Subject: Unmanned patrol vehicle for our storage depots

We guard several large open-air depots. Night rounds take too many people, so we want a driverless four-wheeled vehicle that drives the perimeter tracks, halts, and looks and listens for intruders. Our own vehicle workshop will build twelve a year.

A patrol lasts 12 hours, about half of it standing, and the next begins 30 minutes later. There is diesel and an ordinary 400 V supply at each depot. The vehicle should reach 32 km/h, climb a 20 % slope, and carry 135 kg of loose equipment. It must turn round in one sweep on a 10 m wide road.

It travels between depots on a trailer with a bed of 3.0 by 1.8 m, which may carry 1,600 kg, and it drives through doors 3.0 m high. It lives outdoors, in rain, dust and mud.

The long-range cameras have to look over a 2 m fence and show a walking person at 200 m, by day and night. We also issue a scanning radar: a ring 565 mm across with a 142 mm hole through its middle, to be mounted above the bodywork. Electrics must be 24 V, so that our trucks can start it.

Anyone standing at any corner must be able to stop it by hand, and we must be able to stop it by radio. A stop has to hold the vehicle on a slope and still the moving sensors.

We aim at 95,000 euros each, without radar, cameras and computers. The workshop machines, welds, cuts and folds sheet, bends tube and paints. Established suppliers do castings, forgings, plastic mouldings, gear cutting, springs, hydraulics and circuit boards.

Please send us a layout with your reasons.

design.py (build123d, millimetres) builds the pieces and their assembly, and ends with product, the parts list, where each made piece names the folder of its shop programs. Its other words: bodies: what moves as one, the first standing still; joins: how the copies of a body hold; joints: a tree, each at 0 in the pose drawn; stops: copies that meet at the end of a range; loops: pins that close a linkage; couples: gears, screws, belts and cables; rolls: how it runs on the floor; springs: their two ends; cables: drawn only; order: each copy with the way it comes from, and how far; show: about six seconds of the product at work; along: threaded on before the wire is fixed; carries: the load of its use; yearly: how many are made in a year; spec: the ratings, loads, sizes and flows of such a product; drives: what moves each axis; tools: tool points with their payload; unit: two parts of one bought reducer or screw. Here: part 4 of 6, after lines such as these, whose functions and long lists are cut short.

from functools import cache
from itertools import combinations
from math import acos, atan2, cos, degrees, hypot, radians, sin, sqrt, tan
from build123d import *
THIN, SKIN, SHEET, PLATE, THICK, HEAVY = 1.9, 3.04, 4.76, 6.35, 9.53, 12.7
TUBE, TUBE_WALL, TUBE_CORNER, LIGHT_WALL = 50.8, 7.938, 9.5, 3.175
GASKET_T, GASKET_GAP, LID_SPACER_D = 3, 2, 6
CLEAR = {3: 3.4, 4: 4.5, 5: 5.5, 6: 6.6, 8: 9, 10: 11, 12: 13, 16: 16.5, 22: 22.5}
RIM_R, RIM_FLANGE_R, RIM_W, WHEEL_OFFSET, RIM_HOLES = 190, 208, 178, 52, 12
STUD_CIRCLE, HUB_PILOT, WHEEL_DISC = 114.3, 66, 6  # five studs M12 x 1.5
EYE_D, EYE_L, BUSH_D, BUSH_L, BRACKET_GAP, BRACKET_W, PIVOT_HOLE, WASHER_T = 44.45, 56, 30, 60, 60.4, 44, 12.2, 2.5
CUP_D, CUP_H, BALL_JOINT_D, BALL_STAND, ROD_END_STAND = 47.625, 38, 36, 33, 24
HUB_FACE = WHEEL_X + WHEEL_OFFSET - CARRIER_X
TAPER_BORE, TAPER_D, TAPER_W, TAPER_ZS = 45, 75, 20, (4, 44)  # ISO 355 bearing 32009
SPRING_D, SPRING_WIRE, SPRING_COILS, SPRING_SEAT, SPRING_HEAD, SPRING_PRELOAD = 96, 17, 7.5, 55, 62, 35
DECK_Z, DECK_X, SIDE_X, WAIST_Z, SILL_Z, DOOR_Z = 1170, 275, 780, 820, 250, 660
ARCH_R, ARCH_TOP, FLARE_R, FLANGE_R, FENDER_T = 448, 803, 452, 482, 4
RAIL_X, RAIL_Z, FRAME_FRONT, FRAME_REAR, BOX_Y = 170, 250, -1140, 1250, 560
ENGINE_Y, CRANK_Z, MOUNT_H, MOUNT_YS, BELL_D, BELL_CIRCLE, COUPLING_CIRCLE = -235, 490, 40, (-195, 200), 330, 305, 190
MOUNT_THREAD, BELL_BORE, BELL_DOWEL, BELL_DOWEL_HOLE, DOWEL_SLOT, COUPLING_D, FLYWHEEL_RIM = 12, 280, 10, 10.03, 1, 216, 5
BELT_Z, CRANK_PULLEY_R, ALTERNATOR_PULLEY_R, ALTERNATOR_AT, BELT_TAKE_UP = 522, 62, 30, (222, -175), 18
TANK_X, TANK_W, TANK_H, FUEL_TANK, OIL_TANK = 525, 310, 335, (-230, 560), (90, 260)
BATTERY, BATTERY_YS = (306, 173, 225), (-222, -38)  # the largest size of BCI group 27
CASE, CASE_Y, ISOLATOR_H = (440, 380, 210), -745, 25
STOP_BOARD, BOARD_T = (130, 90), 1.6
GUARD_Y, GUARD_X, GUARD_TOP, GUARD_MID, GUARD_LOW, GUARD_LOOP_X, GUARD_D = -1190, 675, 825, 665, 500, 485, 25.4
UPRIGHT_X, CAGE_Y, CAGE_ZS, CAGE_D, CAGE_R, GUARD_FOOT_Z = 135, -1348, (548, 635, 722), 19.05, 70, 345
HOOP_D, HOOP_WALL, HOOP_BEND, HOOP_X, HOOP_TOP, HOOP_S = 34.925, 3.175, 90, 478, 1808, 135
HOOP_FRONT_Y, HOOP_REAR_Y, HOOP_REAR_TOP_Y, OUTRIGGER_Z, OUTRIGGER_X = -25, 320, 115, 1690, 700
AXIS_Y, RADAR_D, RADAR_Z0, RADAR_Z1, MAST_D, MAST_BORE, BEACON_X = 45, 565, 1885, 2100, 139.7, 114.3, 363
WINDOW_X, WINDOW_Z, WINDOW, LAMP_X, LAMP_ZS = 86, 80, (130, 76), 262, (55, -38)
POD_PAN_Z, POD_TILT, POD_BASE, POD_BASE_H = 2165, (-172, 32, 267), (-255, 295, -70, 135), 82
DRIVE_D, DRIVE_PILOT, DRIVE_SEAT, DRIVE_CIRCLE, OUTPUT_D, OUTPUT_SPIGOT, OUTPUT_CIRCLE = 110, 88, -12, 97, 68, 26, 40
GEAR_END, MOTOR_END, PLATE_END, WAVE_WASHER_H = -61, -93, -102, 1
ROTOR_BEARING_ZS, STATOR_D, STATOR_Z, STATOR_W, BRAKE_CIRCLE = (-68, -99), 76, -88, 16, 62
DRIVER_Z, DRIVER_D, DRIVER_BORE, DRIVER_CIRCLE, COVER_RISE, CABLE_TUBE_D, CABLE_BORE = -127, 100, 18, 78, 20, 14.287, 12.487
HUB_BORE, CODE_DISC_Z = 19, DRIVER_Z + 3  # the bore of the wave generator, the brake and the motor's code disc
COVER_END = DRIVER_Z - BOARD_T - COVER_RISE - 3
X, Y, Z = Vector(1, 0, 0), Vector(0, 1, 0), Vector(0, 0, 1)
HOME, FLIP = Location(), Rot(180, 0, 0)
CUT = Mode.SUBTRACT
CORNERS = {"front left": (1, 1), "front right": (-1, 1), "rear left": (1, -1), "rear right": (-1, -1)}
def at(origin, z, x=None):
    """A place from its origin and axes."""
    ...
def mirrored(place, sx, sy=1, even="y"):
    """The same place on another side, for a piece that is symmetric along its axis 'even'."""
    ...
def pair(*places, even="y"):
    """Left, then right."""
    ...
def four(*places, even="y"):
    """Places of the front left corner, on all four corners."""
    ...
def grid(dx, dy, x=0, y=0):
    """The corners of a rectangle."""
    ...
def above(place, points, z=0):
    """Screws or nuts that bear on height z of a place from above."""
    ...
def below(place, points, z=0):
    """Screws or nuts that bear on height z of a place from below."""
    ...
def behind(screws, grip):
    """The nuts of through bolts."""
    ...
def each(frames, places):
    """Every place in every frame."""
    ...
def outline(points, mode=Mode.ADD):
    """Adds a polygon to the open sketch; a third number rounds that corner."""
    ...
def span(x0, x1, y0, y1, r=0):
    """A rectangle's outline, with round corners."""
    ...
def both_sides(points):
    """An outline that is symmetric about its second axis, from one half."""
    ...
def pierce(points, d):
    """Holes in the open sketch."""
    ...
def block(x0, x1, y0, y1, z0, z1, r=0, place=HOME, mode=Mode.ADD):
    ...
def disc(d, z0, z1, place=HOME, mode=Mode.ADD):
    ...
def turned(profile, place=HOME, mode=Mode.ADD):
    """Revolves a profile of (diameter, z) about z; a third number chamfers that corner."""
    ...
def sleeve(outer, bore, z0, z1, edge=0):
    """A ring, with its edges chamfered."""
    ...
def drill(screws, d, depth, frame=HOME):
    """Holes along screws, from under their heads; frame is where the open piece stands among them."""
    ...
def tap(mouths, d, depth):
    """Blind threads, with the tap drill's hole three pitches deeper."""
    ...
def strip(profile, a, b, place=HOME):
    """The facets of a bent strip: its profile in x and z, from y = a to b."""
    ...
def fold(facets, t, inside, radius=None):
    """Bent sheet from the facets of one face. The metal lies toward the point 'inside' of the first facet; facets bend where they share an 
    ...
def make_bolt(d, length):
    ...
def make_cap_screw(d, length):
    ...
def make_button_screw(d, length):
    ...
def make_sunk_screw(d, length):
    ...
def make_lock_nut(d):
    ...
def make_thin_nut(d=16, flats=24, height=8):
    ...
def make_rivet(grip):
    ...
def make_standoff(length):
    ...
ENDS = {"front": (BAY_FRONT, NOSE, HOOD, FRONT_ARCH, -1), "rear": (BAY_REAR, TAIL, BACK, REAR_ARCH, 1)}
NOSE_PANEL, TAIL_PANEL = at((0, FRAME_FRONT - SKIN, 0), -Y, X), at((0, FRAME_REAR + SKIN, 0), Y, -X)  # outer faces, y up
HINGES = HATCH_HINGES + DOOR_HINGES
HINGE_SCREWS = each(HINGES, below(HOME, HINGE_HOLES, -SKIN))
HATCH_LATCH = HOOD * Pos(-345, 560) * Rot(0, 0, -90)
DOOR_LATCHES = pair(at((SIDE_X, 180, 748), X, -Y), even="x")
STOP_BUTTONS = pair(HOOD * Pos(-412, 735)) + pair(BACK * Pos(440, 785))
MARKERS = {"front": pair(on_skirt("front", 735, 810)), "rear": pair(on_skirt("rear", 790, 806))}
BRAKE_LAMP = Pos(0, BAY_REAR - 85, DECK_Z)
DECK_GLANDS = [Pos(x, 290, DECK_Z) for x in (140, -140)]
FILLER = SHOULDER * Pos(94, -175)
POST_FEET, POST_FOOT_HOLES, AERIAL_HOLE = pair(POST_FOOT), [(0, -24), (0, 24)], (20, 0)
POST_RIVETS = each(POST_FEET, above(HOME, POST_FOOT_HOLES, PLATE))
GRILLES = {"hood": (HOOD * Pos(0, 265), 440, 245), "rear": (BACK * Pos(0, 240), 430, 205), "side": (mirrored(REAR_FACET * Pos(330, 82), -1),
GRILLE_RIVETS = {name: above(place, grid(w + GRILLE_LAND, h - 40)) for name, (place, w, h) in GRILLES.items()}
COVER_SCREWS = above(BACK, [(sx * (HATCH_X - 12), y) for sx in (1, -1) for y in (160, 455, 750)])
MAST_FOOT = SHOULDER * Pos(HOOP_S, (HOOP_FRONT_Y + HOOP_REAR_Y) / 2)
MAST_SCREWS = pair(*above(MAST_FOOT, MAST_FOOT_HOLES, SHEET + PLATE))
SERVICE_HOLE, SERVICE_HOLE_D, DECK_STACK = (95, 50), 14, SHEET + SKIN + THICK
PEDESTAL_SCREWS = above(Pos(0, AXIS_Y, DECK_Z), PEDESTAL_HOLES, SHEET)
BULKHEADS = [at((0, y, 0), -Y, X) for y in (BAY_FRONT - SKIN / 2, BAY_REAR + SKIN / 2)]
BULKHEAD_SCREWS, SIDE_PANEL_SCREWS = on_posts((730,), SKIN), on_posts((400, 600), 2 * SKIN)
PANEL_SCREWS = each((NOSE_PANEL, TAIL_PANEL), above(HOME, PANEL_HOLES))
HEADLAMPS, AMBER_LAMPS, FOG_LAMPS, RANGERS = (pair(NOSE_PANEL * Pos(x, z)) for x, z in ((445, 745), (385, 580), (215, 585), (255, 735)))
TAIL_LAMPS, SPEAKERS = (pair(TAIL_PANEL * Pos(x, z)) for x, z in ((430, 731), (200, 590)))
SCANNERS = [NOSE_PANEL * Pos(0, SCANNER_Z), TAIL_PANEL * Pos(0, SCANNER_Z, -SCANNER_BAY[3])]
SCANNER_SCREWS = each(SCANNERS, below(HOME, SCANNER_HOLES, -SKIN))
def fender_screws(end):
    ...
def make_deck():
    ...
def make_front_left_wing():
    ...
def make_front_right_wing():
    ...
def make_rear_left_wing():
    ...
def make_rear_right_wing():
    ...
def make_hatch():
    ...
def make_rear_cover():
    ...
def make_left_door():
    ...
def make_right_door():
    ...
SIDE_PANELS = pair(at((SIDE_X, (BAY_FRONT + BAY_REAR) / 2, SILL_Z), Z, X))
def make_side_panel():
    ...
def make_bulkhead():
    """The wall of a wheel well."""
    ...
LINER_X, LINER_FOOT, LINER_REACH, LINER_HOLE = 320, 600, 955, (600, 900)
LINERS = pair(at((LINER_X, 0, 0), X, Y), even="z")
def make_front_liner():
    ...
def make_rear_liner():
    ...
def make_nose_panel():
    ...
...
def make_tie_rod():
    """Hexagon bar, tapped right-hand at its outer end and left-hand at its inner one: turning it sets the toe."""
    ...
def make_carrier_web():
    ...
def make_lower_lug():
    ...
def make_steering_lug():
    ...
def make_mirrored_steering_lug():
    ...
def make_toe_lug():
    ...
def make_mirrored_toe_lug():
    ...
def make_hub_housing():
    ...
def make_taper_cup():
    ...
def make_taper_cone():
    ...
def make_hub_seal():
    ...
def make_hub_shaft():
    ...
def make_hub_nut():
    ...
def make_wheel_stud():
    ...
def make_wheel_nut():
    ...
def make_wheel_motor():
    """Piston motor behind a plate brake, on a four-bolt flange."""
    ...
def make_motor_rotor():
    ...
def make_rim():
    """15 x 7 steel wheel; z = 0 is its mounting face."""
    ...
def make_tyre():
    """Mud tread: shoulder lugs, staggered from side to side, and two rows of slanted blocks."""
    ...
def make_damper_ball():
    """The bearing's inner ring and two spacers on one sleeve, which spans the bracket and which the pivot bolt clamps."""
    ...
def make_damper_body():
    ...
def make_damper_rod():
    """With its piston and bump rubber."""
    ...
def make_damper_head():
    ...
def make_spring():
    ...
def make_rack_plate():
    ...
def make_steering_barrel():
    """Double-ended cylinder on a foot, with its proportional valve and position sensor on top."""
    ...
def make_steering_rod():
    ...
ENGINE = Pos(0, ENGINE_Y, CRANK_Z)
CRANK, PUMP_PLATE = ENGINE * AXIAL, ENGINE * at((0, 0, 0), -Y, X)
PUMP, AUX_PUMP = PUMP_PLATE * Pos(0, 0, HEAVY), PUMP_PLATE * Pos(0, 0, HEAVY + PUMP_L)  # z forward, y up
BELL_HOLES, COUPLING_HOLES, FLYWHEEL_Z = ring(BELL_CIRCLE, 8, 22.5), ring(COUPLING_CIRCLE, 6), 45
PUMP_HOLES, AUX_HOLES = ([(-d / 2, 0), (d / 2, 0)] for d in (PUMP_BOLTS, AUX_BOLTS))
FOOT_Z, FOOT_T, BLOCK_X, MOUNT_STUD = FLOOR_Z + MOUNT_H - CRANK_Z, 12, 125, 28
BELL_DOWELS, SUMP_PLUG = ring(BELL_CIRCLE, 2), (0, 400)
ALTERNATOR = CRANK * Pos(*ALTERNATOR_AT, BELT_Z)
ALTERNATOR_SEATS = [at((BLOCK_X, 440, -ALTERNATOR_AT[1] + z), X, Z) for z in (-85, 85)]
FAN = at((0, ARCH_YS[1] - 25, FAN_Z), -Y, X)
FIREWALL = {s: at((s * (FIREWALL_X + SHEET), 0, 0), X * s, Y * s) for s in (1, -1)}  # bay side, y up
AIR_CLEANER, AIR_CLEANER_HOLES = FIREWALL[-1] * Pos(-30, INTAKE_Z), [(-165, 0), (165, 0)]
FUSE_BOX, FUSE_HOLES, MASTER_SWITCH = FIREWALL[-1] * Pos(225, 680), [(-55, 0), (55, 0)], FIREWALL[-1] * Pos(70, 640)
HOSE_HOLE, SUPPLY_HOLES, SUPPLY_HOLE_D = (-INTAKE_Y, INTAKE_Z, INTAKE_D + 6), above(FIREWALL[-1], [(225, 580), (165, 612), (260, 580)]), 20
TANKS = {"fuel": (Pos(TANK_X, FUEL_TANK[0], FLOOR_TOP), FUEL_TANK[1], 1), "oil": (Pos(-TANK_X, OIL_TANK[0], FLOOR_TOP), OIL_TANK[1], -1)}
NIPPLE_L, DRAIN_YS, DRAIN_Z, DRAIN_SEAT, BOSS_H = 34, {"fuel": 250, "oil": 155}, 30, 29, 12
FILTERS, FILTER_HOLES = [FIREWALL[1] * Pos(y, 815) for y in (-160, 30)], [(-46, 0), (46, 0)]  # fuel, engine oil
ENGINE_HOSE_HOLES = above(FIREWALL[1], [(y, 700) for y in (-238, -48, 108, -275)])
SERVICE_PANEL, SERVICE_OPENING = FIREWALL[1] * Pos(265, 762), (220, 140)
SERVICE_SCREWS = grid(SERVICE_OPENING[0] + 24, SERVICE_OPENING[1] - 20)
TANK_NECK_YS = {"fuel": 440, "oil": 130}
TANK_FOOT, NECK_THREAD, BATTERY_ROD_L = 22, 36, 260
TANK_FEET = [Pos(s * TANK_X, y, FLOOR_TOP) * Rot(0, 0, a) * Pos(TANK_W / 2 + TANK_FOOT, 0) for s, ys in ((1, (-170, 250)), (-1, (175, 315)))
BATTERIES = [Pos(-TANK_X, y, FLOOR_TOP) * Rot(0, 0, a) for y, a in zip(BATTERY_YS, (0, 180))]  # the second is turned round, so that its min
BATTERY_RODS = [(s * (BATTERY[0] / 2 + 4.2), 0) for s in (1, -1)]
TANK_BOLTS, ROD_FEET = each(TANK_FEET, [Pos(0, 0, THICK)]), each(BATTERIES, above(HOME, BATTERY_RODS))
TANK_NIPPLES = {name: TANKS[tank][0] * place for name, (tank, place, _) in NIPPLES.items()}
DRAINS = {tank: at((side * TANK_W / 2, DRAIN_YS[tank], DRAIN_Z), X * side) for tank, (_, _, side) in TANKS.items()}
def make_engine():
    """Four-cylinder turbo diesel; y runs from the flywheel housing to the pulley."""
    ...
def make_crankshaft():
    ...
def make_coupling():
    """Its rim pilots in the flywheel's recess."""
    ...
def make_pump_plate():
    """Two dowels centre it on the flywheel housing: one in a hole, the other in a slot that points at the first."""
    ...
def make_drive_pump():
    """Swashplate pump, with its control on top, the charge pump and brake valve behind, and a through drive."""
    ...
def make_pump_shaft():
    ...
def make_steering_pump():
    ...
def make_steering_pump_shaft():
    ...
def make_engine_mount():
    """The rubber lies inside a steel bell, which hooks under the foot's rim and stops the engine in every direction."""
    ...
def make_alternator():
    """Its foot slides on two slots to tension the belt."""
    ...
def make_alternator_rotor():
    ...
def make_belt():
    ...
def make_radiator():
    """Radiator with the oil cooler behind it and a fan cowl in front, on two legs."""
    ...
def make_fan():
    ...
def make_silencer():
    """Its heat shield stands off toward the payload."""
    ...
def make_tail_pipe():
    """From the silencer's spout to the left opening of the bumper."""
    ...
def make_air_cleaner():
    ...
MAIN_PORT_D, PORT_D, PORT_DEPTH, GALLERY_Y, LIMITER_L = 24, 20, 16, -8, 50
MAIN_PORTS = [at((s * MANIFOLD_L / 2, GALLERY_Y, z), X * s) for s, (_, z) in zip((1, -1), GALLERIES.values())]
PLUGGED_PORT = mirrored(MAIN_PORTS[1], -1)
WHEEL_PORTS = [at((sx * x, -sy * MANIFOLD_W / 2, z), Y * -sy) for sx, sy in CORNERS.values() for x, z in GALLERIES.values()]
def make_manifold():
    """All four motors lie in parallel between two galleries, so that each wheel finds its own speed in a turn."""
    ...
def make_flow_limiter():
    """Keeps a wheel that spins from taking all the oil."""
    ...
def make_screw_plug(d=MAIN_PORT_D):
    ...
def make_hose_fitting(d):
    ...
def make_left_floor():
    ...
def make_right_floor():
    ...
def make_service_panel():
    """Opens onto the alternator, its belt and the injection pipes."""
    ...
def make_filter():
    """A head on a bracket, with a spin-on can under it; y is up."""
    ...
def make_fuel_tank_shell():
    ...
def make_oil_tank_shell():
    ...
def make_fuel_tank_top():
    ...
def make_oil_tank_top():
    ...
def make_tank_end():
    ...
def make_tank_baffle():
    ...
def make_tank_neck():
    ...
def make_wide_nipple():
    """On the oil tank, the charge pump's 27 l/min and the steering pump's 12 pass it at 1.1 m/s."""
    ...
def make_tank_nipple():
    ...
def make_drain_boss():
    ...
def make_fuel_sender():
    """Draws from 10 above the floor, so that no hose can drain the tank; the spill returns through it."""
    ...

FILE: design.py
def make_oil_filter():
    with BuildPart() as breather:
        turned([(0, -16), (NECK_THREAD, -16), (NECK_THREAD, 0), (70, 0), (70, 22), (60, 22), (60, 58, 8), (0, 58)])
    return breather.part


def make_tank_foot():
    with BuildPart() as foot:
        with BuildSketch():
            outline([(-TANK_FOOT, -25), (16, -25, 10), (16, 25, 10), (-TANK_FOOT, 25)])
            pierce([(0, 0)], CLEAR[8])
        extrude(amount=THICK)
    return foot.part


def make_battery_clamp():
    """A cross that lies on the battery, with a lip down each long side."""
    x, y = BATTERY_RODS[0][0] + 16, BATTERY[1] / 2 + 0.2
    cross = both_sides([(40, -y), (40, -22), (x, -22), (x, 22), (40, 22), (40, y)])
    with BuildPart() as clamp:
        fold([[(u, v, 0) for u, v in cross], *([(u, v, z) for u, z in span(-40, 40, -28, 0)] for v in (-y, y))], SKIN, (0, 0, 10), 3.2)
        drill(above(HOME, BATTERY_RODS, SKIN), CLEAR[8], SKIN)
    return clamp.part


def make_battery_rod():
    with BuildPart() as rod:
        disc(8, -BATTERY_ROD_L, 0)
    return rod.part


BATTERY_POSTS, TERMINAL_H = {"minus": (115, 55, 16), "plus": (-115, 55, 17.5)}, 18  # x, y, diameter
BATTERY_FUSE = BATTERIES[1] * Pos(*BATTERY_POSTS["plus"][:2], BATTERY[2] + 2)


def make_battery():
    length, width, height = BATTERY
    with BuildPart() as battery:
        block(-length / 2, length / 2, -width / 2, width / 2, 0, height, 8)
        chamfer(battery.faces().sort_by(Axis.Z)[-1].edges(), 3)
        for x, y, d in BATTERY_POSTS.values():
            disc(d, height, height + TERMINAL_H, Pos(x, y))
    return battery.part


def make_battery_fuse():
    with BuildPart() as fuse:
        block(-16, 48, -14, 14, 0, TERMINAL_H - 2, 6)
        block(18, 46, -12, 12, TERMINAL_H - 2, 36, 3)
        disc(BATTERY_POSTS["plus"][2], 0, TERMINAL_H, mode=CUT)
    return fuse.part


def make_master_switch():
    with BuildPart() as switch:
        block(-34, 34, -34, 34, 0, 42, 8)
        disc(44, 42, 52)
        block(-30, 30, -6, 6, 52, 68, 4)
        stem()
    return switch.part


# ---------------------------------------------------------------- Electronics box

BOX = Pos(0, CASE_Y, TOP_RAIL_TOP + ISOLATOR_H)
BOX_ENDS = [BOX * at((0, s * CASE[1] / 2, 0), Y * s, X * -s) for s in (-1, 1)]  # outer faces, y up
FRONT_GLANDS = {name: (x, 150) for name, x in (("right lamps", -100), ("right stop", -60), ("steering", -20), ("scanner", 20), ("left stop", 60), ("left lamps", 100))}
REAR_GLANDS = {**{name: (60 * k - 180, 140) for k, name in enumerate(("right lamps", "right stop", "supply", "pump", "fuel", "left stop", "left lamps"))},
               **{name: (60 * k - 150, 178) for k, name in enumerate(("mast", "drives", "turret", "readers", "scanner", "fan"))}}
BOX_GLANDS = [[(-s * x, z) for x, z in glands.values()] for s, glands in ((-1, FRONT_GLANDS), (1, REAR_GLANDS))]
BOX_LID_HOLES = [(x, s * (CASE[1] - HEAVY) / 2) for s in (-1, 1) for x in (-190, 0, 190)]
UNITS = {"Navigation computer": ((200, 140, 90, 150), (-20, -95)), "Vehicle controller": ((130, 100, 45, 90), (-140, 55)), "Data radio": ((100, 80, 40, 70), (155, -45)),
         "Network switch": ((100, 64, 35, 70), (-5, 140)), "Distribution unit": ((100, 70, 45, 70), (-5, 45)), "Inertial unit": ((70, 70, 50, 40), (-172, -60))}  # size and hole distance; place
SOCKETS = {  # on top of each unit, one for each lead
    "Navigation computer": {"scanner": (40, 0), "supply": (0, 40), "inertial": (-70, 0), "controller": (-80, 40), "switch": (32, 40), "radio": (64, 0)},
    "Vehicle controller": {**{f"{corner} {name}": (sx * x, -sy * 35) for corner, (sx, sy) in CORNERS.items() for name, x in (("speed", 20), ("lamps", 45))},
                           **{name: (16 * k - 48, -15) for k, name in enumerate(("turret pan", "turret tilt", "pod", "fan", "pump", "engine", "computer"))},
                           **{name: (16 * k - 32, 18) for k, name in enumerate(("brake lamp", "spare", "readers", "turret rail", "pod rail", "valve rail"))},
                           "steering": (0, -35), "fuel level": (-48, 2), "supply": (50, 2)},
    "Data radio": {"rear whip": (0, -5), "front whip": (25, 0), "stop": (-25, 0), "computer": (0, 15)},
    "Network switch": {"radar": (-36, -22), "turret": (-20, -22), "service": (20, -22), "scanner": (36, -15), "supply": (0, 10), "computer": (-16, 10)},
    "Distribution unit": {"input": (-30, 0), "computer": (30, 0), "switch": (0, 20), "controller": (0, -20), "stop": (35, 20)},
    "Inertial unit": {"antenna": (0, 0), "computer": (20, 20)}}
SOCKET_D, SOCKET_H = 10, 6
UNIT_SCREWS = below(HOME, [(x + s * size[3] / 2, y) for size, (x, y) in UNITS.values() for s in (-1, 1)])
STOP_BOARD_AT, STOP_BOARD_HOLES, STOP_BOARD_RISE = (135, 58), grid(STOP_BOARD[0] - 10, STOP_BOARD[1] - 10) + [(-10, -40), (-10, 40)], 15
STOP_PLUGS = [(x, y) for y in (-35, 35) for x in (-40, -20, 0, 20, 40)]  # four buttons, turret, pod, valves, fuel, supply, radio stop
STOP_BOARD_FEET = above(Pos(*STOP_BOARD_AT), STOP_BOARD_HOLES, SKIN)


def boxed_unit(name):
    (w, length, h, holes), place = UNITS[name]
    with BuildPart() as unit:
        block(-w / 2, w / 2, -length / 2, length / 2, 0, h, 4)
        with Locations(*above(HOME, SOCKETS[name].values(), h + SOCKET_H / 2)):
            Cylinder(SOCKET_D / 2, SOCKET_H)
        drill(below(HOME, [(-holes / 2, 0), (holes / 2, 0)]), 5, 12)
    return Pos(*place, SKIN) * unit.part


def make_isolator():
    with BuildPart() as isolator:
        turned([(0, -9), (8, -9), (8, 0), (36, 0), (32, ISOLATOR_H / 2), (36, ISOLATOR_H), (8, ISOLATOR_H), (8, ISOLATOR_H - 12), (0, ISOLATOR_H - 12)])
    return isolator.part


def make_box_tray():
    w, length, h = CASE
    with BuildPart() as tray:
        fold(strip(both_sides([(w / 2, h), (w / 2, 0)]), -length / 2, length / 2), SKIN, (0, 0, 50))
        drill(above(HOME, ISOLATOR_HOLES, SKIN), CLEAR[8], SKIN)
        drill(UNIT_SCREWS, CLEAR[5], SKIN)
        drill(STOP_BOARD_FEET, 3, SKIN)
    return tray.part


def box_end(glands):
    w, _, h = CASE
    with BuildPart() as end:
        with BuildSketch(Plane.XY.offset(-HEAVY)):
            outline(both_sides([(w / 2 - SKIN, h), (w / 2 - SKIN, SKIN, 4.3)]))
            pierce(glands, 16)
        extrude(amount=HEAVY)
        tap([at((x, h, -HEAVY / 2), Y) for x, _ in BOX_LID_HOLES[:3]], 4, 10)
    return end.part


def make_box_front():
    return box_end(BOX_GLANDS[0])


def make_box_rear():
    return box_end(BOX_GLANDS[1])


def make_box_gasket():
    w, length, _ = CASE
    with BuildPart() as gasket:
        with BuildSketch():
            RectangleRounded(w + 4, length + 10, 6)
            RectangleRounded(w - 28, length - 28, 6, mode=CUT)
            pierce(BOX_LID_HOLES, LID_SPACER_D)
        extrude(amount=GASKET_T)
    return gasket.part


def make_lid_spacer():
    """Stops the lid when the gasket is squeezed by a third."""
    with BuildPart() as spacer:
        sleeve(LID_SPACER_D, 4.2, 0, GASKET_GAP)
    return spacer.part


def make_box_lid():
    """Its sides are folded down, to keep it flat on the gasket between the screws."""
    x, y = CASE[0] / 2 + 6, CASE[1] / 2 + 5
    with BuildPart() as cover:
        fold(strip(both_sides([(x, -20), (x, 0)]), -y, y), SKIN, (2 * x, 0, 0))
        drill(above(HOME, BOX_LID_HOLES, SKIN), CLEAR[4], SKIN)
    return cover.part


def make_stop_board():
    with BuildPart() as board:
        with BuildSketch():
            Rectangle(*STOP_BOARD)
            pierce(STOP_BOARD_HOLES, 3.2)
        extrude(amount=BOARD_T)
    return board.part


# ---------------------------------------------------------------- Assembly

DRIVES = {"turret pan": TURRET, "turret tilt": NECK * TILT_SIDES[0], "pod pan": POD, "pod tilt": POD * POD_DRIVE}
TURNED = [TURRET, HEAD * TILT_SIDES[0], POD, POD * POD_DRIVE]  # the drives' outputs
FIXED, SLIP_RINGS = list(DRIVES.values()), each([TURRET, POD], [SLIP_RING])
IDLER, TRUNNION = NECK * TILT_SIDES[1], HEAD * TILT_SIDES[1]
WHEELS = each(HUBS, [Pos(0, 0, HUB_FACE)])
TAPERS = each(HUBS, [Pos(0, 0, TAPER_ZS[0] + TAPER_W) * FLIP, Pos(0, 0, TAPER_ZS[1])])
LATCHES = [HATCH_LATCH, *DOOR_LATCHES]
HOOP_FEET = pair(MAST_FOOT * Pos(0, 0, SHEET))
HOOP_GUSSETS = pair(MAST_FOOT * at((0, 0, SHEET + PLATE), X, Y), even="z")
SADDLES = [Pos(s * SADDLE_X, AXIS_Y, SADDLE_Z) for s in (1, -1)]
WHIP = OUTRIGGERS[0] * Pos(*WHIP_AT, PLATE)
LINER_GROMMETS, AERIAL_GROMMETS = pair(at((LINER_X + SKIN / 2, *LINER_HOLE), X)), each(POST_FEET, [Pos(*AERIAL_HOLE, PLATE)])
SOCKET_PLACE = BUMPER * Pos(0, 0, SHEET)
TANK_ENDS = [place * at((0, y, 0), -Y * side, X * side) for place, length, side in TANKS.values() for y in (3, length - 3)]
TANK_NECKS = [place * Pos(0, TANK_NECK_YS[tank], TANK_H) for tank, (place, _, _) in TANKS.items()]
TANK_DRAINS = [TANKS[tank][0] * place for tank, place in DRAINS.items()]
SENDER = TANK_NECKS[0] * Pos(0, 0, 26)
BOX_GLAND_PLACES = [p for end, glands in zip(BOX_ENDS, BOX_GLANDS) for p in above(end, glands)]
SKIN_FITTINGS = {"Headlamp": HEADLAMPS, "Amber lamp": AMBER_LAMPS, "Fog lamp": FOG_LAMPS, "Ranging sensor": RANGERS, "Tail lamp": TAIL_LAMPS, "Speaker": SPEAKERS,
                 "Front marker": MARKERS["front"], "Rear marker": MARKERS["rear"], "Brake lamp": [BRAKE_LAMP], "Deck gland": DECK_GLANDS}
SKIN_NUTS = behind([p for places in SKIN_FITTINGS.values() for p in places], SKIN)
BUTTON_NUTS, LATCH_NUTS = behind(STOP_BUTTONS, SKIN), behind(LATCHES, SKIN)
PLATFORM_NUTS, OUTRIGGER_NUTS = behind([*BEACONS, MICROPHONE], THICK), behind([*READERS, WHIP], PLATE)
FENDER_SCREWS = [p for end in ENDS for p in pair(*fender_screws(end))]
FENDER_NUTS = behind(FENDER_SCREWS, FENDER_T + SKIN)
ALL_GRILLE_RIVETS = [p for places in GRILLE_RIVETS.values() for p in places]
ALL_PIVOT_BOLTS = four(*PIVOT_BOLTS)
BALL_NUTS, ROD_NUTS = four(*each(BALL_STUDS, [Pos(0, 0, BALL_STAND + HEAVY)])), four(*each(ROD_STUDS, [Pos(0, 0, ROD_END_STAND + HEAVY)]))
JAM_NUTS = four(TIE_ROD * Pos(0, 0, TIE_ROD_L / 2), TIE_ROD * FLIP * Pos(0, 0, TIE_ROD_L / 2))
OUTPUT_SCREWS = [above(place, OUTPUT_HOLES, t) for place, t in zip(TURNED, (THICK, SHEET, SHEET, SHEET))]
COUPLING = CRANK * Pos(0, 0, FLYWHEEL_Z) * FLIP
PROCESSOR = HEAD * SINK * Pos(0, 0, -PLATE) * FLIP
POD_WALLS = [POD * along_x(x, 0, 0) for x in POD_WALL_XS]
DRIVE_BOX_PLACE = POD * at((ARM_OUT, *POD_TILT[1:]), -X, Y)
POD_BOX_PLACE = POD * Pos(*POD_BOX_AT, POD_LID_Z + SKIN)
POD_PANES = [CAMERA * CAMERA_FRONT * Pos(x, z) for x, z, _ in POD_WINDOWS.values()]
LID_SPACERS = above(BOX, BOX_LID_HOLES, CASE[2]) + each([CAMERA * Pos(0, 0, -SHIELD_GAP)], SHIELD_SCREWS) + each([POD * Pos(0, 0, -SHIELD_GAP)], POD_LID_SCREWS)


def put_at(piece, *places):
    return [place * piece for place in places]


if __name__ == "__main__":
    assembly = Compound(children=[
        # Frame and cage
        *put_at(make_lower_rail(), *LOWER_RAILS),  # Lower rail
        *put_at(make_front_rail(), *FRONT_RAILS),  # Front rail
        *put_at(make_rear_rail(), *REAR_RAILS),  # Rear rail
        *put_at(make_front_kicked_rail(), *KICKED_RAILS[:2]),  # Front kicked rail
        *put_at(make_rear_kicked_rail(), *KICKED_RAILS[2:]),  # Rear kicked rail
        *put_at(make_front_post(), *FRONT_POSTS),  # Front post
        *put_at(make_rear_post(), *REAR_POSTS),  # Rear post
        *put_at(make_frame_post(), *BOX_POSTS),  # Frame post
        *put_at(make_tower_post(), *TOWER_POSTS),  # Tower post
        *put_at(make_tower_horn(), *four(HORN)),  # Tower horn
        *put_at(make_tie(), *TIES),  # Tie
        *put_at(make_panel_tie(), *PANEL_TIES),  # Panel tie
        *put_at(make_cross_member(), *CROSS_MEMBERS),  # Cross member
        *put_at(make_sill(), *SILLS),  # Sill
        *put_at(make_bearer(), *BEARERS),  # Bearer
        TOWER_BEAMS[0] * make_front_tower_beam(),  # Front tower beam-1
        TOWER_BEAMS[1] * make_rear_tower_beam(),  # Rear tower beam-1
        *put_at(make_cage_pad(), *CAGE_PADS),  # Cage pad
        *put_at(make_pivot_bracket(), *four(*BRACKETS)),  # Pivot bracket
        RACK_PLATE * make_rack_plate(),  # Steering plate-1
        TOE_LUGS[0] * make_toe_lug(),  # Toe lug-1
        TOE_LUGS[1] * make_mirrored_toe_lug(),  # Mirrored toe lug-1
        *put_at(make_cage_foot(), *each(CAGE_PADS, [Pos(0, 0, HEAVY)])),  # Cage foot
        *put_at(make_cage_post(), *CAGE_POSTS),  # Cage post
        *put_at(make_rafter(), *RAFTERS),  # Rafter
        *put_at(make_ridge(), *RIDGES),  # Ridge
        *put_at(make_cage_beam(), *CAGE_BEAMS),  # Cage beam
        *put_at(make_mast_plate(), *MAST_PLATES),  # Mast plate
        Pos(0, AXIS_Y, DECK_Z - SKIN - THICK) * make_turret_plate(),  # Turret plate-1
        *put_at(make_door_rest(), *DOOR_RESTS),  # Door rest
        *put_at(make_bolt(10, 20), *CAGE_SCREWS),  # Cage bolt
        make_belly_plate(),  # Belly plate-1
        *put_at(make_button_screw(8, 16), *BELLY_SCREWS),  # Belly screw
        TRAY * make_payload_tray(),  # Payload tray-1
        *put_at(make_button_screw(8, 16), *TRAY_SCREWS),  # Tray screw
        # Corners
        *put_at(make_arm_eye(), *four(*EYES)),  # Arm eye
        *put_at(make_arm_cup(), *four(*CUPS)),  # Arm cup
        *put_at(make_lower_leg(), *four(LOWER_LEGS[0])[::3]),  # Lower leg

        *put_at(make_mirrored_lower_leg(), *four(LOWER_LEGS[0])[1:3]),  # Mirrored lower leg
        *put_at(make_leg_strap(), *four(LEG_STRAP)),  # Leg strap
        *put_at(make_lower_brace(), *four(LOWER_LEGS[1])),  # Lower brace
        *put_at(make_upper_leg(), *four(UPPER_LEGS[0])),  # Upper leg
        *put_at(make_upper_brace(), *four(UPPER_LEGS[1])),  # Upper brace
        *put_at(make_bush_shell(), *four(*EYES)),  # Bush shell
        *put_at(make_bush_core(), *four(*EYES)),  # Bush core
        *put_at(make_bolt(12, 100), *ALL_PIVOT_BOLTS),  # Pivot bolt
        *put_at(bearing_ring(24, 13, WASHER_T), *behind(ALL_PIVOT_BOLTS, BRACKET_GAP + 2 * SHEET)),  # Pivot washer
        *put_at(make_lock_nut(12), *behind(ALL_PIVOT_BOLTS, BRACKET_GAP + 2 * SHEET + WASHER_T)),  # Pivot nut
        *put_at(make_ball_socket(), *four(*CUPS)),  # Ball socket
        *put_at(make_ball_stud(), *four(*BALL_STUDS)),  # Ball stud
        *put_at(make_lock_nut(16), *BALL_NUTS),  # Ball nut
        *put_at(make_carrier_web(), *HUBS),  # Carrier web
        *put_at(make_lower_lug(), *four(LUGS[0])),  # Lower lug
        *put_at(make_steering_lug(), *four(LUGS[1])[::3]),  # Steering lug
        *put_at(make_mirrored_steering_lug(), *four(LUGS[1])[1:3]),  # Mirrored steering lug
        *put_at(make_hub_housing(), *HUBS),  # Hub housing
        *put_at(make_taper_cup(), *TAPERS),  # Hub bearing cup
        *put_at(make_taper_cone(), *TAPERS),  # Hub bearing cone
        *put_at(make_hub_seal(), *each(HUBS, [Pos(0, 0, 66)])),  # Hub seal
        *put_at(make_hub_shaft(), *HUBS),  # Hub shaft
        *put_at(make_hub_nut(), *each(HUBS, [Pos(0, 0, TAPER_ZS[0]) * FLIP])),  # Hub nut
        *put_at(make_wheel_stud(), *each(WHEELS, above(HOME, STUD_HOLES))),  # Wheel stud
        *put_at(make_wheel_motor(), *HUBS),  # Wheel motor
        *put_at(make_motor_rotor(), *HUBS),  # Wheel motor rotor
        *put_at(make_cap_screw(12, 45), *each(HUBS, below(HOME, MOTOR_HOLES, MOTOR_FACE - 14))),  # Motor bolt
        *put_at(make_rim(), *WHEELS),  # Rim
        *put_at(make_tyre(), *each(WHEELS, [Pos(0, 0, -WHEEL_OFFSET)])),  # Tyre
        *put_at(make_wheel_nut(), *each(WHEELS, above(HOME, STUD_HOLES, WHEEL_DISC))),  # Wheel nut
        *put_at(make_damper_body(), *four(DAMPER)),  # Damper body
        *put_at(make_damper_rod(), *four(DAMPER)),  # Damper rod
        *put_at(make_damper_head(), *four(DAMPER)),  # Damper head
        *put_at(make_damper_ball(), *four(*[DAMPER * at((0, 0, z), Y) for z in (0, DAMPER_L)])),  # Damper ball
        *put_at(make_spring(), *four(DAMPER * Pos(0, 0, SPRING_SEAT))),  # Road spring
        *put_at(make_tie_rod(), *four(TIE_ROD)),  # Tie rod
        *put_at(make_rod_end(), *four(ROD_ENDS[0])),  # Rod end
        *put_at(make_rod_end(), *four(ROD_ENDS[1])),  # Left-hand rod end
        *put_at(make_rod_stud(), *four(*ROD_STUDS)),  # Rod end stud
        *put_at(make_thin_nut(), *JAM_NUTS[::2]),  # Jam nut
        *put_at(make_thin_nut(), *JAM_NUTS[1::2]),  # Left-hand jam nut
        *put_at(make_rod_end_nut(), *ROD_NUTS),  # Rod end nut
        RACK * make_steering_barrel(),  # Steering cylinder-1
        RACK * make_steering_rod(),  # Steering rod-1
        *put_at(make_cap_screw(10, 25), *above(RACK_PLATE, RACK_HOLES, HEAVY + 14)),  # Steering bolt
        # Power pack
        *put_at(make_engine_mount(), *MOUNTS),  # Engine mount
        ENGINE * make_engine(),  # Engine-1
        CRANK * make_crankshaft(),  # Crankshaft-1
        *put_at(make_lock_nut(MOUNT_THREAD), *each(MOUNTS, [Pos(0, 0, MOUNT_H + FOOT_T)])),  # Mount nut
        COUPLING * make_coupling(),  # Coupling-1
        *put_at(make_cap_screw(8, 25), *above(COUPLING, COUPLING_HOLES, 10)),  # Coupling screw
        PUMP_PLATE * make_pump_plate(),  # Pump plate-1
        *put_at(make_dowel(BELL_DOWEL, 24), *above(PUMP_PLATE, BELL_DOWELS, -12)),  # Pump plate dowel
        *put_at(make_bolt(10, 30), *above(PUMP_PLATE, BELL_HOLES, HEAVY)),  # Pump plate bolt
        PUMP * make_drive_pump(),  # Drive pump-1
        PUMP * make_pump_shaft(),  # Drive pump shaft-1
        *put_at(make_bolt(12, 30), *above(PUMP, PUMP_HOLES, 16)),  # Drive pump bolt
        AUX_PUMP * make_steering_pump(),  # Steering pump-1
        AUX_PUMP * make_steering_pump_shaft(),  # Steering pump shaft-1
        *put_at(make_cap_screw(10, 30), *above(AUX_PUMP, AUX_HOLES, 12)),  # Steering pump bolt
        ALTERNATOR * make_alternator(),  # Alternator-1
        ALTERNATOR * make_alternator_rotor(),  # Alternator rotor-1
        *put_at(make_cap_screw(10, 30), *[ENGINE * p * Pos(0, 0, 14) for p in ALTERNATOR_SEATS]),  # Alternator bolt
        CRANK * Pos(0, 0, BELT_Z) * make_belt(),  # Belt-1
        RADIATOR * make_radiator(),  # Radiator-1
        FAN * make_fan(),  # Fan-1
        *put_at(make_bolt(8, 16), *above(RADIATOR, RADIATOR_FEET, 6)),  # Radiator bolt
        SILENCER * make_silencer(),  # Silencer-1
        make_tail_pipe(),  # Tail pipe-1
        *put_at(make_bolt(8, 16), *above(SILENCER, SILENCER_HOLES, 5)),  # Silencer bolt
        AIR_CLEANER * make_air_cleaner(),  # Air cleaner-1
        *put_at(make_bolt(8, 20), *above(AIR_CLEANER, AIR_CLEANER_HOLES, 5)),  # Air cleaner bolt
        *put_at(make_lock_nut(8), *below(AIR_CLEANER, AIR_CLEANER_HOLES, -SHEET)),  # Air cleaner nut
        MANIFOLD * make_manifold(),  # Manifold-1
        *put_at(make_cap_screw(8, 100), *MANIFOLD_SCREWS),  # Manifold screw
        *put_at(make_hose_fitting(24), *each([MANIFOLD], MAIN_PORTS)),  # Main fitting
        *put_at(make_hose_fitting(PORT_D), *each([MANIFOLD], WHEEL_PORTS[1::2])),  # Wheel fitting
        *put_at(make_flow_limiter(), *each([MANIFOLD], WHEEL_PORTS[::2])),  # Flow limiter
        # Side bays
        make_left_floor(),  # Left floor-1
        make_right_floor(),  # Right floor-1
        *put_at(make_bolt(8, 16), *FLOOR_SCREWS, *each(FILTERS, above(HOME, FILTER_HOLES, 8))),  # Floor bolt
        TANKS["fuel"][0] * make_fuel_tank_shell(),  # Fuel tank shell-1
        TANKS["fuel"][0] * make_fuel_tank_top(),  # Fuel tank top-1
        TANKS["oil"][0] * make_oil_tank_shell(),  # Oil tank shell-1
        TANKS["oil"][0] * make_oil_tank_top(),  # Oil tank top-1
        *put_at(make_tank_end(), *TANK_ENDS),  # Tank end
        TANKS["fuel"][0] * at((0, FUEL_TANK[1] * 0.6, 0), -Y, X) * make_tank_baffle(),  # Tank baffle-1
        *put_at(make_tank_neck(), *TANK_NECKS),  # Tank neck
        *put_at(make_wide_nipple(), TANK_NIPPLES["filler"], TANK_NIPPLES["suction"]),  # Wide nipple
        TANK_NIPPLES["return"] * make_tank_nipple(),  # Tank nipple-1
        *put_at(make_drain_boss(), *TANK_DRAINS),  # Drain boss
        *put_at(make_screw_plug(), *each(TANK_DRAINS, [Pos(0, 0, BOSS_H)]), MANIFOLD * PLUGGED_PORT),  # Screw plug
        SENDER * make_fuel_sender(),  # Fuel sender-1
        FILTERS[0] * make_filter(),  # Fuel filter-1
        FILTERS[1] * make_filter(),  # Engine oil filter-1
        SERVICE_PANEL * make_service_panel(),  # Service panel-1
        TANK_NECKS[1] * Pos(0, 0, 26) * make_oil_filter(),  # Oil filter-1
        *put_at(make_tank_foot(), *TANK_FEET),  # Tank foot
        *put_at(make_bolt(8, 25), *TANK_BOLTS),  # Tank bolt
        *put_at(make_lock_nut(8), *behind(TANK_BOLTS, THICK + SHEET)),  # Tank nut
        *put_at(make_battery(), *BATTERIES),  # Battery
        BATTERY_FUSE * make_battery_fuse(),  # Battery fuse-1
        *put_at(make_battery_clamp(), *each(BATTERIES, [Pos(0, 0, BATTERY[2])])),  # Battery clamp
        *put_at(make_battery_rod(), *each(ROD_FEET, [Pos(0, 0, BATTERY_ROD_L - 18)])),  # Battery rod
        *put_at(make_lock_nut(8), *behind(ROD_FEET, SHEET), *each(ROD_FEET, [Pos(0, 0, BATTERY[2] + SKIN)])),  # Battery nut
        FUSE_BOX * make_unit(150, 100, 50, 110),  # Fuse box-1
        *put_at(make_button_screw(5, 12), *below(FUSE_BOX, FUSE_HOLES, -SHEET)),  # Fuse box screw
        MASTER_SWITCH * make_master_switch(),  # Master switch-1
        FIREWALL[-1] * Pos(*HOSE_HOLE[:2]) * make_grommet(HOSE_HOLE[2], SHEET),  # Hose grommet-1
        *put_at(make_grommet(SUPPLY_HOLE_D, SHEET), *SUPPLY_HOLES, *ENGINE_HOSE_HOLES),  # Supply grommet
        *put_at(make_thin_nut(), *behind([MASTER_SWITCH], SHEET)),  # Switch nut
        # Electronics box
        *put_at(make_isolator(), *ISOLATORS),  # Isolator
        BOX * make_box_tray(),  # Box tray-1
        BOX_ENDS[0] * make_box_front(),  # Box front-1
        BOX_ENDS[1] * make_box_rear(),  # Box rear-1
        *put_at(make_gland(), *BOX_GLAND_PLACES),  # Box gland
        *put_at(make_button_screw(8, 12), *above(BOX, ISOLATOR_HOLES, SKIN)),  # Isolator screw
        BOX * boxed_unit("Navigation computer"),  # Navigation computer-1
        BOX * boxed_unit("Vehicle controller"),  # Vehicle controller-1
        BOX * boxed_unit("Data radio"),  # Data radio-1
        BOX * boxed_unit("Network switch"),  # Network switch-1
        BOX * boxed_unit("Distribution unit"),  # Distribution unit-1
        BOX * boxed_unit("Inertial unit"),  # Inertial unit-1
        *put_at(make_button_screw(5, 12), *each([BOX], UNIT_SCREWS)),  # Unit screw
        *put_at(make_standoff(STOP_BOARD_RISE), *each([BOX], STOP_BOARD_FEET)),  # Stop board standoff
        BOX * Pos(*STOP_BOARD_AT, SKIN + STOP_BOARD_RISE) * make_stop_board(),  # Stop board-1
        *put_at(make_cap_screw(3, 6), *[BOX * p * Pos(0, 0, STOP_BOARD_RISE + BOARD_T) for p in STOP_BOARD_FEET]),  # Stop board screw
        BOX * Pos(0, 0, CASE[2]) * make_box_gasket(),  # Box gasket-1
        *put_at(make_lid_spacer(), *LID_SPACERS),  # Lid spacer
        BOX * Pos(0, 0, CASE[2] + GASKET_GAP) * make_box_lid(),  # Box lid-1
        *put_at(make_button_screw(4, 12), *above(BOX, BOX_LID_HOLES, CASE[2] + GASKET_GAP + SKIN)),  # Box lid screw
        # Body
        make_deck(),  # Deck-1
        make_front_left_wing(),  # Front left wing-1
        make_front_right_wing(),  # Front right wing-1
        make_rear_left_wing(),  # Rear left wing-1
        make_rear_right_wing(),  # Rear right wing-1
        *put_at(make_bulkhead(), *pair(*BULKHEADS, even="z")),  # Bulkhead
        *put_at(make_front_liner(), *LINERS),  # Front liner
        *put_at(make_rear_liner(), *LINERS),  # Rear liner
        *put_at(make_grommet(20, SKIN), *LINER_GROMMETS),  # Liner grommet
        NOSE_PANEL * make_nose_panel(),  # Nose panel-1
        TAIL_PANEL * make_tail_panel(),  # Tail panel-1
        SCANNERS[1] * make_scanner_bay(),  # Scanner bay-1
        *put_at(make_ledge(), *LEDGES),  # Hatch ledge
        *put_at(make_cover_ledge(), *COVER_LEDGES),  # Cover ledge
        make_left_mast_pad(),  # Left mast pad-1
        make_right_mast_pad(),  # Right mast pad-1
        make_hatch(),  # Hatch-1
        KEEPER * make_keeper(),  # Keeper-1
        make_rear_cover(),  # Rear cover-1
        *put_at(make_button_screw(5, 10), *COVER_SCREWS, *above(SERVICE_PANEL, SERVICE_SCREWS, THIN)),  # Cover screw
        make_left_door(),  # Left door-1
        make_right_door(),  # Right door-1
        *put_at(make_side_panel(), *SIDE_PANELS),  # Side panel
        *put_at(make_button_screw(8, 16), *BULKHEAD_SCREWS, *PANEL_SCREWS),  # Shell screw
        *put_at(make_button_screw(8, 16), *SIDE_PANEL_SCREWS),  # Side panel screw
        GRILLES["hood"][0] * make_hood_grille(),  # Hood grille-1
        GRILLES["rear"][0] * make_rear_grille(),  # Rear grille-1
        GRILLES["side"][0] * make_side_grille(),  # Side grille-1
        *put_at(make_rivet(SKIN + THIN), *ALL_GRILLE_RIVETS),  # Grille rivet
        *put_at(make_front_fender_flange(), *FENDER_FLANGES["front"]),  # Front fender flange
        *put_at(make_rear_fender_flange(), *FENDER_FLANGES["rear"]),  # Rear fender flange
        FENDERS["front"] * make_front_left_flare(),  # Front left flare-1
        mirrored(FENDERS["front"], -1, even="z") * make_front_right_flare(),  # Front right flare-1
        FENDERS["rear"] * make_rear_left_flare(),  # Rear left flare-1
        mirrored(FENDERS["rear"], -1, even="z") * make_rear_right_flare(),  # Rear right flare-1
        *put_at(make_button_screw(6, 16), *FENDER_SCREWS),  # Fender screw
        *put_at(make_lock_nut(6), *FENDER_NUTS),  # Fender nut
        *put_at(make_fixed_leaf(), *HINGES),  # Fixed leaf
        *put_at(make_moving_leaf(), *HINGES),  # Moving leaf
        *put_at(make_button_screw(6, 10), *HINGE_SCREWS),  # Hinge screw
        HATCH_LATCH * make_latch_cup(),  # Hatch latch-1
        HATCH_LATCH * make_hatch_pawl(),  # Hatch pawl-1
        *put_at(make_latch_cup(), *DOOR_LATCHES),  # Door latch
        *put_at(make_door_pawl(), *DOOR_LATCHES),  # Door pawl
        HATCH_LATCH * make_latch_handle(),  # Hatch handle-1
        *put_at(make_latch_handle(), *DOOR_LATCHES),  # Door handle
        *put_at(make_bolt(6, 12), *each(LATCHES, [PAWL_SCREW])),  # Pawl screw
        *put_at(make_thin_nut(22, 27, 6), *LATCH_NUTS),  # Latch nut
        *put_at(make_stop_button(), *STOP_BUTTONS),  # Stop switch
        *put_at(make_stop_mushroom(), *STOP_BUTTONS),  # Stop mushroom
        *put_at(make_thin_nut(22, 27, 6), *BUTTON_NUTS),  # Stop switch nut
        *put_at(make_headlamp(), *HEADLAMPS),  # Headlamp
        *put_at(make_round_lamp(), *AMBER_LAMPS),  # Amber lamp
        *put_at(make_fog_lamp(), *FOG_LAMPS),  # Fog lamp
        *put_at(make_ranger(), *RANGERS),  # Ranging sensor
        *put_at(make_round_lamp(), *TAIL_LAMPS),  # Tail lamp
        *put_at(make_speaker(), *SPEAKERS),  # Speaker
        *put_at(make_marker(), *MARKERS["front"]),  # Front marker
        *put_at(make_marker(), *MARKERS["rear"]),  # Rear marker
        BRAKE_LAMP * make_brake_lamp(),  # Brake lamp-1
        *put_at(make_gland(), *DECK_GLANDS),  # Deck gland
        *put_at(make_thin_nut(), *SKIN_NUTS),  # Lamp nut
        *put_at(make_scanner(), *SCANNERS),  # Laser scanner
        *put_at(make_button_screw(6, 12), *SCANNER_SCREWS),  # Scanner screw
        FILLER * Pos(0, 0, SHEET) * make_filler(),  # Fuel filler-1
        FILLER * Pos(0, 0, SHEET) * make_filler_cap(),  # Filler cap-1
        *put_at(make_thin_nut(50, 56, 6), *behind([FILLER], SKIN)),  # Filler nut
        *put_at(make_post_foot(), *POST_FEET),  # Post foot
        *put_at(make_rivet(PLATE + SKIN), *POST_RIVETS),  # Post rivet
        *put_at(make_grommet(9, PLATE + SKIN), *AERIAL_GROMMETS),  # Aerial grommet
        POST_PLACES[0] * make_long_post(),  # Long post-1
        POST_PLACES[1] * make_short_post(),  # Short post-1
        POST_PLACES[0] * Pos(0, 0, POST_LENGTHS[0]) * make_disc_antenna(),  # Satellite antenna-1
        POST_PLACES[1] * Pos(0, 0, POST_LENGTHS[1]) * make_rear_whip(),  # Rear whip-1
        # Guard and bumper
        *put_at(make_upright(), *pair(along_x(UPRIGHT_X, 0, 0), even="z")),  # Guard upright
        *put_at(make_guard_foot(), *pair(at((0, FRAME_FRONT - HEAVY / 2, 0), -Y, X), even="z")),  # Guard foot
        Pos(0, GUARD_Y) * make_guard_rail(),  # Guard rail-1
        *put_at(make_guard_loop(), *pair(Pos(0, GUARD_Y))),  # Guard loop
        *put_at(make_cage_bow(), *[Pos(0, 0, z) for z in CAGE_ZS]),  # Scanner bow
        make_cage_band(),  # Scanner band-1
        make_scanner_hood(),  # Scanner hood-1
        along_x(0, *TOW_BAR_AT) * make_tow_bar(),  # Tow bar-1
        *put_at(make_tow_eye(), *pair(along_x(TOW_BAR_X, 0, 0), even="z")),  # Tow eye
        *put_at(make_lamp_bar(), *LAMP_BARS),  # Lamp bar
        *put_at(make_bolt(12, 80), *GUARD_BOLTS, *BUMPER_BOLTS),  # Guard bolt
        *put_at(make_lock_nut(12), *behind(GUARD_BOLTS, HEAVY + TUBE), *behind(BUMPER_BOLTS, SHEET + TUBE)),  # Guard nut
        BUMPER * make_bumper(),  # Bumper-1
        *put_at(make_bumper_rib(), *BUMPER_RIBS),  # Bumper rib
        SOCKET_PLACE * make_service_socket(),  # Service socket-1
        *put_at(make_thin_nut(), *behind([SOCKET_PLACE], SHEET)),  # Socket nut
        # Pan and tilt drives
        *put_at(make_gear_housing(), *FIXED),  # Gear housing

        *put_at(make_cross_roller_outer(), *each(FIXED, [Pos(0, 0, CROSS_BOTTOM)])),  # Output bearing outer ring
        *put_at(make_cross_roller_inner(), *each(TURNED, [Pos(0, 0, CROSS_BOTTOM)])),  # Output bearing inner ring
        *put_at(make_output_flange(), *TURNED),  # Output flange
        *put_at(make_dowel(), *each(TURNED, [Pos(*DOWEL_AT, -8)])),  # Dowel
        *put_at(make_cable_tube(), *TURNED),  # Cable tube
        *put_at(make_seal_cap(), *FIXED),  # Seal cap
        *put_at(make_drive_seal(), *each(FIXED, [Pos(0, 0, DRIVE_SEAT)])),  # Drive seal
        *put_at(make_sunk_screw(3, 12), *each(FIXED, above(HOME, CAP_HOLES, DRIVE_SEAT))),  # Seal cap screw
        *put_at(make_clamp_ring(), *TURNED),  # Clamp ring
        *put_at(make_flexspline(), *TURNED),  # Flexspline
        *put_at(make_cap_screw(4, 16), *each(TURNED, below(HOME, FLEX_HOLES, FLEX_TOP - 3))),  # Flexspline screw
        *put_at(make_circular_spline(), *FIXED),  # Circular spline
        *put_at(make_cap_screw(3, 12), *each(FIXED, below(HOME, SPLINE_HOLES, SPLINE_BOTTOM))),  # Spline screw
        *put_at(make_wave_generator(), *FIXED),  # Wave generator
        *put_at(make_motor_housing(), *FIXED),  # Motor housing
        *put_at(make_stator(), *FIXED),  # Stator
        *put_at(make_rotor_shaft(), *FIXED),  # Rotor shaft
        *put_at(make_magnet_rotor(), *each(FIXED, [Pos(0, 0, STATOR_Z)])),  # Magnet rotor
        *put_at(bearing_ring(32, 24.3, 7), *each(FIXED, [Pos(0, 0, z) for z in ROTOR_BEARING_ZS])),  # Rotor bearing outer ring
        *put_at(bearing_ring(23.8, 20, 7), *each(FIXED, [Pos(0, 0, z) for z in ROTOR_BEARING_ZS])),  # Rotor bearing inner ring
        *put_at(make_bearing_plate(), *FIXED),  # Bearing plate
        *put_at(make_wave_washer(), *each(FIXED, [Pos(0, 0, ROTOR_BEARING_ZS[1])])),  # Wave washer
        *put_at(make_cap_screw(4, 50), *each(FIXED, below(HOME, CASE_HOLES, PLATE_END))),  # Housing screw
        *put_at(make_brake_coil(), *FIXED),  # Brake coil
        *put_at(make_brake_disc(), *FIXED),  # Brake disc
        *put_at(make_cap_screw(3, 10), *each(FIXED, below(HOME, BRAKE_HOLES, PLATE_END - 3))),  # Brake screw
        *put_at(make_motor_encoder_ring(), *each(FIXED, [Pos(0, 0, CODE_DISC_Z)])),  # Motor encoder ring
        *put_at(make_standoff(PLATE_END - DRIVER_Z), *each(FIXED, below(HOME, DRIVER_HOLES, PLATE_END))),  # Board standoff
        *put_at(make_driver_board(), *each(FIXED, [Pos(0, 0, DRIVER_Z) * FLIP])),  # Driver board
        *put_at(make_output_encoder_ring(), *each(TURNED, [Pos(0, 0, DRIVER_Z - 9)])),  # Output encoder ring
        *put_at(make_standoff(COVER_RISE), *each(FIXED, below(HOME, DRIVER_HOLES, DRIVER_Z - BOARD_T))),  # Cover standoff
        *put_at(make_drive_cover(), *FIXED),  # Drive cover
        *put_at(make_drive_socket(), *each(FIXED, below(HOME, [PLUG_AT], COVER_END))),  # Drive socket
        *put_at(make_cap_screw(3, 8), *each(FIXED, below(HOME, DRIVER_HOLES, COVER_END)), *each(SLIP_RINGS, above(HOME, SLIP_RING_HOLES, SLIP_RING_FLANGE))),  # Drive cover screw
        *put_at(make_slip_ring(), *SLIP_RINGS),  # Slip ring
        *put_at(make_slip_ring_rotor(), *SLIP_RINGS),  # Slip ring rotor
        *put_at(make_sunk_screw(5, 25), *each(FIXED, MOUNT_SCREWS)),  # Drive mount screw
        *put_at(make_cap_screw(6, 20), *OUTPUT_SCREWS[0]),  # Neck screw
        *put_at(make_cap_screw(6, 16), *OUTPUT_SCREWS[1], *OUTPUT_SCREWS[2], *OUTPUT_SCREWS[3]),  # Output screw
        # Turret
        TURRET * Pos(0, 0, PEDESTAL_FOOT - SHEET) * make_pedestal_flange(),  # Pedestal flange-1
        TURRET * make_pedestal_wall(),  # Pedestal wall-1
        TURRET * make_pedestal_side(),  # Pedestal side-1
        TURRET * make_pedestal_top(),  # Pedestal top-1
        *put_at(make_button_screw(8, 20), *PEDESTAL_SCREWS),  # Pedestal screw
        TURRET * Pos(*SERVICE_HOLE, PEDESTAL_FOOT - DECK_STACK) * FLIP * make_grommet(SERVICE_HOLE_D, DECK_STACK),  # Deck grommet-1
        JUNCTION * make_junction_box(),  # Junction box-1
        *put_at(make_thin_nut(), *behind([JUNCTION], SHEET)),  # Junction nut
        TURRET * make_neck_floor(),  # Neck floor-1
        *put_at(make_neck_cheek(), *each([NECK], TILT_SIDES)),  # Neck cheek
        *put_at(make_neck_cover(), NECK, NECK * Rot(0, 0, 180)),  # Neck cover
        *put_at(make_button_screw(4, 10), *each([NECK], NECK_COVER_SCREWS)),  # Neck cover screw
        IDLER * make_idler_housing(),  # Idler housing-1
        *put_at(make_sunk_screw(5, 20), *each([IDLER], MOUNT_SCREWS)),  # Idler screw
        IDLER * Pos(0, 0, -16) * bearing_ring(47, 34, 12),  # Idler bearing outer ring-1
        TRUNNION * Pos(0, 0, -16) * bearing_ring(33.5, 25, 12),  # Idler bearing inner ring-1
        TRUNNION * make_trunnion(),  # Trunnion-1
        *put_at(make_cap_screw(4, 10), *above(TRUNNION, TRUNNION_HOLES, TRUNNION_GAP + SHEET + 5)),  # Trunnion screw
        HEAD * make_left_head_cheek(),  # Left head cheek-1
        HEAD * make_right_head_cheek(),  # Right head cheek-1
        HEAD * HEAD_FRONT * make_head_front(),  # Head front-1
        HEAD * HEAD_REAR * make_head_rear(),  # Head rear-1
        HEAD * make_camera_shelf(),  # Camera shelf-1
        HEAD * make_head_floor(),  # Head floor-1
        *put_at(make_head_seal(), HEAD * HEAD_FRONT, HEAD * HEAD_REAR),  # Head seal
        *put_at(make_vent(), HEAD * HEAD_REAR * HEAD_VENT, CAMERA * CAMERA_BACK * CAMERA_VENT),  # Vent plug
        *put_at(make_grommet(20, SHEET), *each([HEAD], CHEEK_HOLES)),  # Head grommet
        HEAD * make_head_cover(),  # Head cover-1
        *put_at(make_button_screw(4, 8), *each([HEAD], HEAD_COVER_SCREWS)),  # Head cover screw
        HEAD * HEAD_FRONT * make_bezel(),  # Bezel-1
        *put_at(make_button_screw(4, 10), *above(HEAD * HEAD_FRONT, BEZEL_HOLES, SHEET)),  # Bezel screw
        HEAD * HEAD_FRONT * Pos(WINDOW_X, WINDOW_Z) * make_head_window(),  # Head window-1
        HEAD * HEAD_FRONT * Pos(-WINDOW_X, WINDOW_Z) * make_head_window(),  # Head thermal window-1
        *put_at(make_illuminator(), *each([HEAD], ILLUMINATORS)),  # Illuminator
        *put_at(make_thin_nut(), *behind(each([HEAD], ILLUMINATORS), PLATE)),  # Illuminator nut
        HEAD * HEAD_CAMERAS[0] * make_camera(90, 56, 90, 62, WINDOW_Z - SHELF_Z),  # Turret daylight camera-1
        HEAD * HEAD_CAMERAS[1] * make_camera(90, 56, 90, 62, WINDOW_Z - SHELF_Z),  # Turret thermal camera-1
        *put_at(make_button_screw(5, 12), *each(each([HEAD], HEAD_CAMERAS), below(HOME, CAMERA_HOLES, -SHEET))),  # Turret camera screw
        PROCESSOR * make_unit(200, 130, 42, 140),  # Video processor-1
        *put_at(make_sunk_screw(5, 16), *above(HEAD * SINK, PROCESSOR_HOLES)),  # Processor screw
        HEAD * SINK * make_heat_sink(),  # Heat sink-1
        *put_at(make_cap_screw(5, 12), *above(HEAD * SINK, SINK_HOLES, SINK_BASE)),  # Heat sink screw
        # Hoop and radar
        make_front_hoop(),  # Front hoop-1
        make_rear_hoop(),  # Rear hoop-1
        *put_at(make_hoop_foot(), *HOOP_FEET),  # Hoop foot
        *put_at(make_hoop_gusset(), *HOOP_GUSSETS),  # Hoop gusset
        *put_at(make_hoop_tie(), *pair(along_x(HOOP_X, 0, OUTRIGGER_Z), even="z")),  # Hoop tie
        *put_at(make_outrigger(), *pair(OUTRIGGERS[0] * Pos(0, 0, PLATE / 2), even="z")),  # Outrigger
        *put_at(make_saddle(), *SADDLES),  # Saddle
        *put_at(make_mast_saddle(), *[Pos(s * MAST_SADDLE_X, AXIS_Y, SADDLE_Z) for s in (1, -1)]),  # Mast saddle
        *put_at(make_bolt(8, 22), *MAST_SCREWS),  # Hoop bolt
        *put_at(make_tag_reader(), *READERS),  # Tag reader
        WHIP * make_front_whip(),  # Front whip-1
        *put_at(make_thin_nut(), *OUTRIGGER_NUTS),  # Outrigger nut
        PLATFORM * make_platform(),  # Platform-1
        *put_at(make_sunk_screw(8, 20), *above(RADAR, PLATFORM_HOLES + MAST_SADDLE_HOLES)),  # Platform bolt
        *put_at(make_beacon(), *BEACONS),  # Beacon
        MICROPHONE * make_microphone(),  # Microphone-1
        *put_at(make_thin_nut(), *PLATFORM_NUTS),  # Platform nut
        RADAR * make_mast(),  # Mast-1
        *put_at(make_cap_screw(6, 20), *below(PLATFORM, MAST_HOLES)),  # Mast screw
        RADAR * make_radar_base(),  # Radar base-1
        RADAR * make_radar_antenna(),  # Radar antenna-1
        RADAR * make_radome(),  # Radome-1
        *put_at(make_bolt(8, 20), *below(PLATFORM, RADAR_HOLES)),  # Radar bolt
        POD * make_mast_cap(),  # Mast cap-1
        *put_at(make_sunk_screw(6, 20), *above(POD, MAST_HOLES, WALL_TOP)),  # Mast cap screw
        # Pod
        POD * make_pod_tray(),  # Pod tray-1
        *put_at(make_pod_wall(), POD_WALLS[0], POD_WALLS[2]),  # Pod wall
        POD_WALLS[1] * make_pod_rib(),  # Pod rib-1
        POD * POD_DRIVE * make_pod_arm(),  # Pod arm-1
        POD * make_arm_cover(),  # Arm cover-1
        POD * make_arm_cap(),  # Arm cap-1
        DRIVE_BOX_PLACE * make_drive_box(),  # Drive box-1
        DRIVE_BOX_PLACE * Pos(0, 0, DRIVE_BOX[2]) * make_drive_box_end(),  # Drive box end-1
        POD * at((ARM_OUT, POD_BASE[2] + 30, POD_TILT[2] - DRIVE_BOX[1] / 2), -Y, X) * make_pod_fin(),  # Pod fin-1
        *put_at(make_button_screw(4, 10), *each([POD], ARM_COVER_SCREWS)),  # Arm cover screw
        POD * make_pod_shelf(),  # Pod shelf-1
        *put_at(make_button_screw(4, 10), *each([POD], POD_SHELF_SCREWS)),  # Pod shelf screw
        POD * Pos(0, 0, POD_BASE_H) * make_pod_gasket(),  # Pod gasket-1
        POD * make_pod_lid(),  # Pod lid-1
        POD_BOX_PLACE * make_pod_box(),  # Pod box-1
        POD_BOX_PLACE * Pos(0, 0, POD_BOX[2]) * make_pod_box_end(),  # Pod box end-1
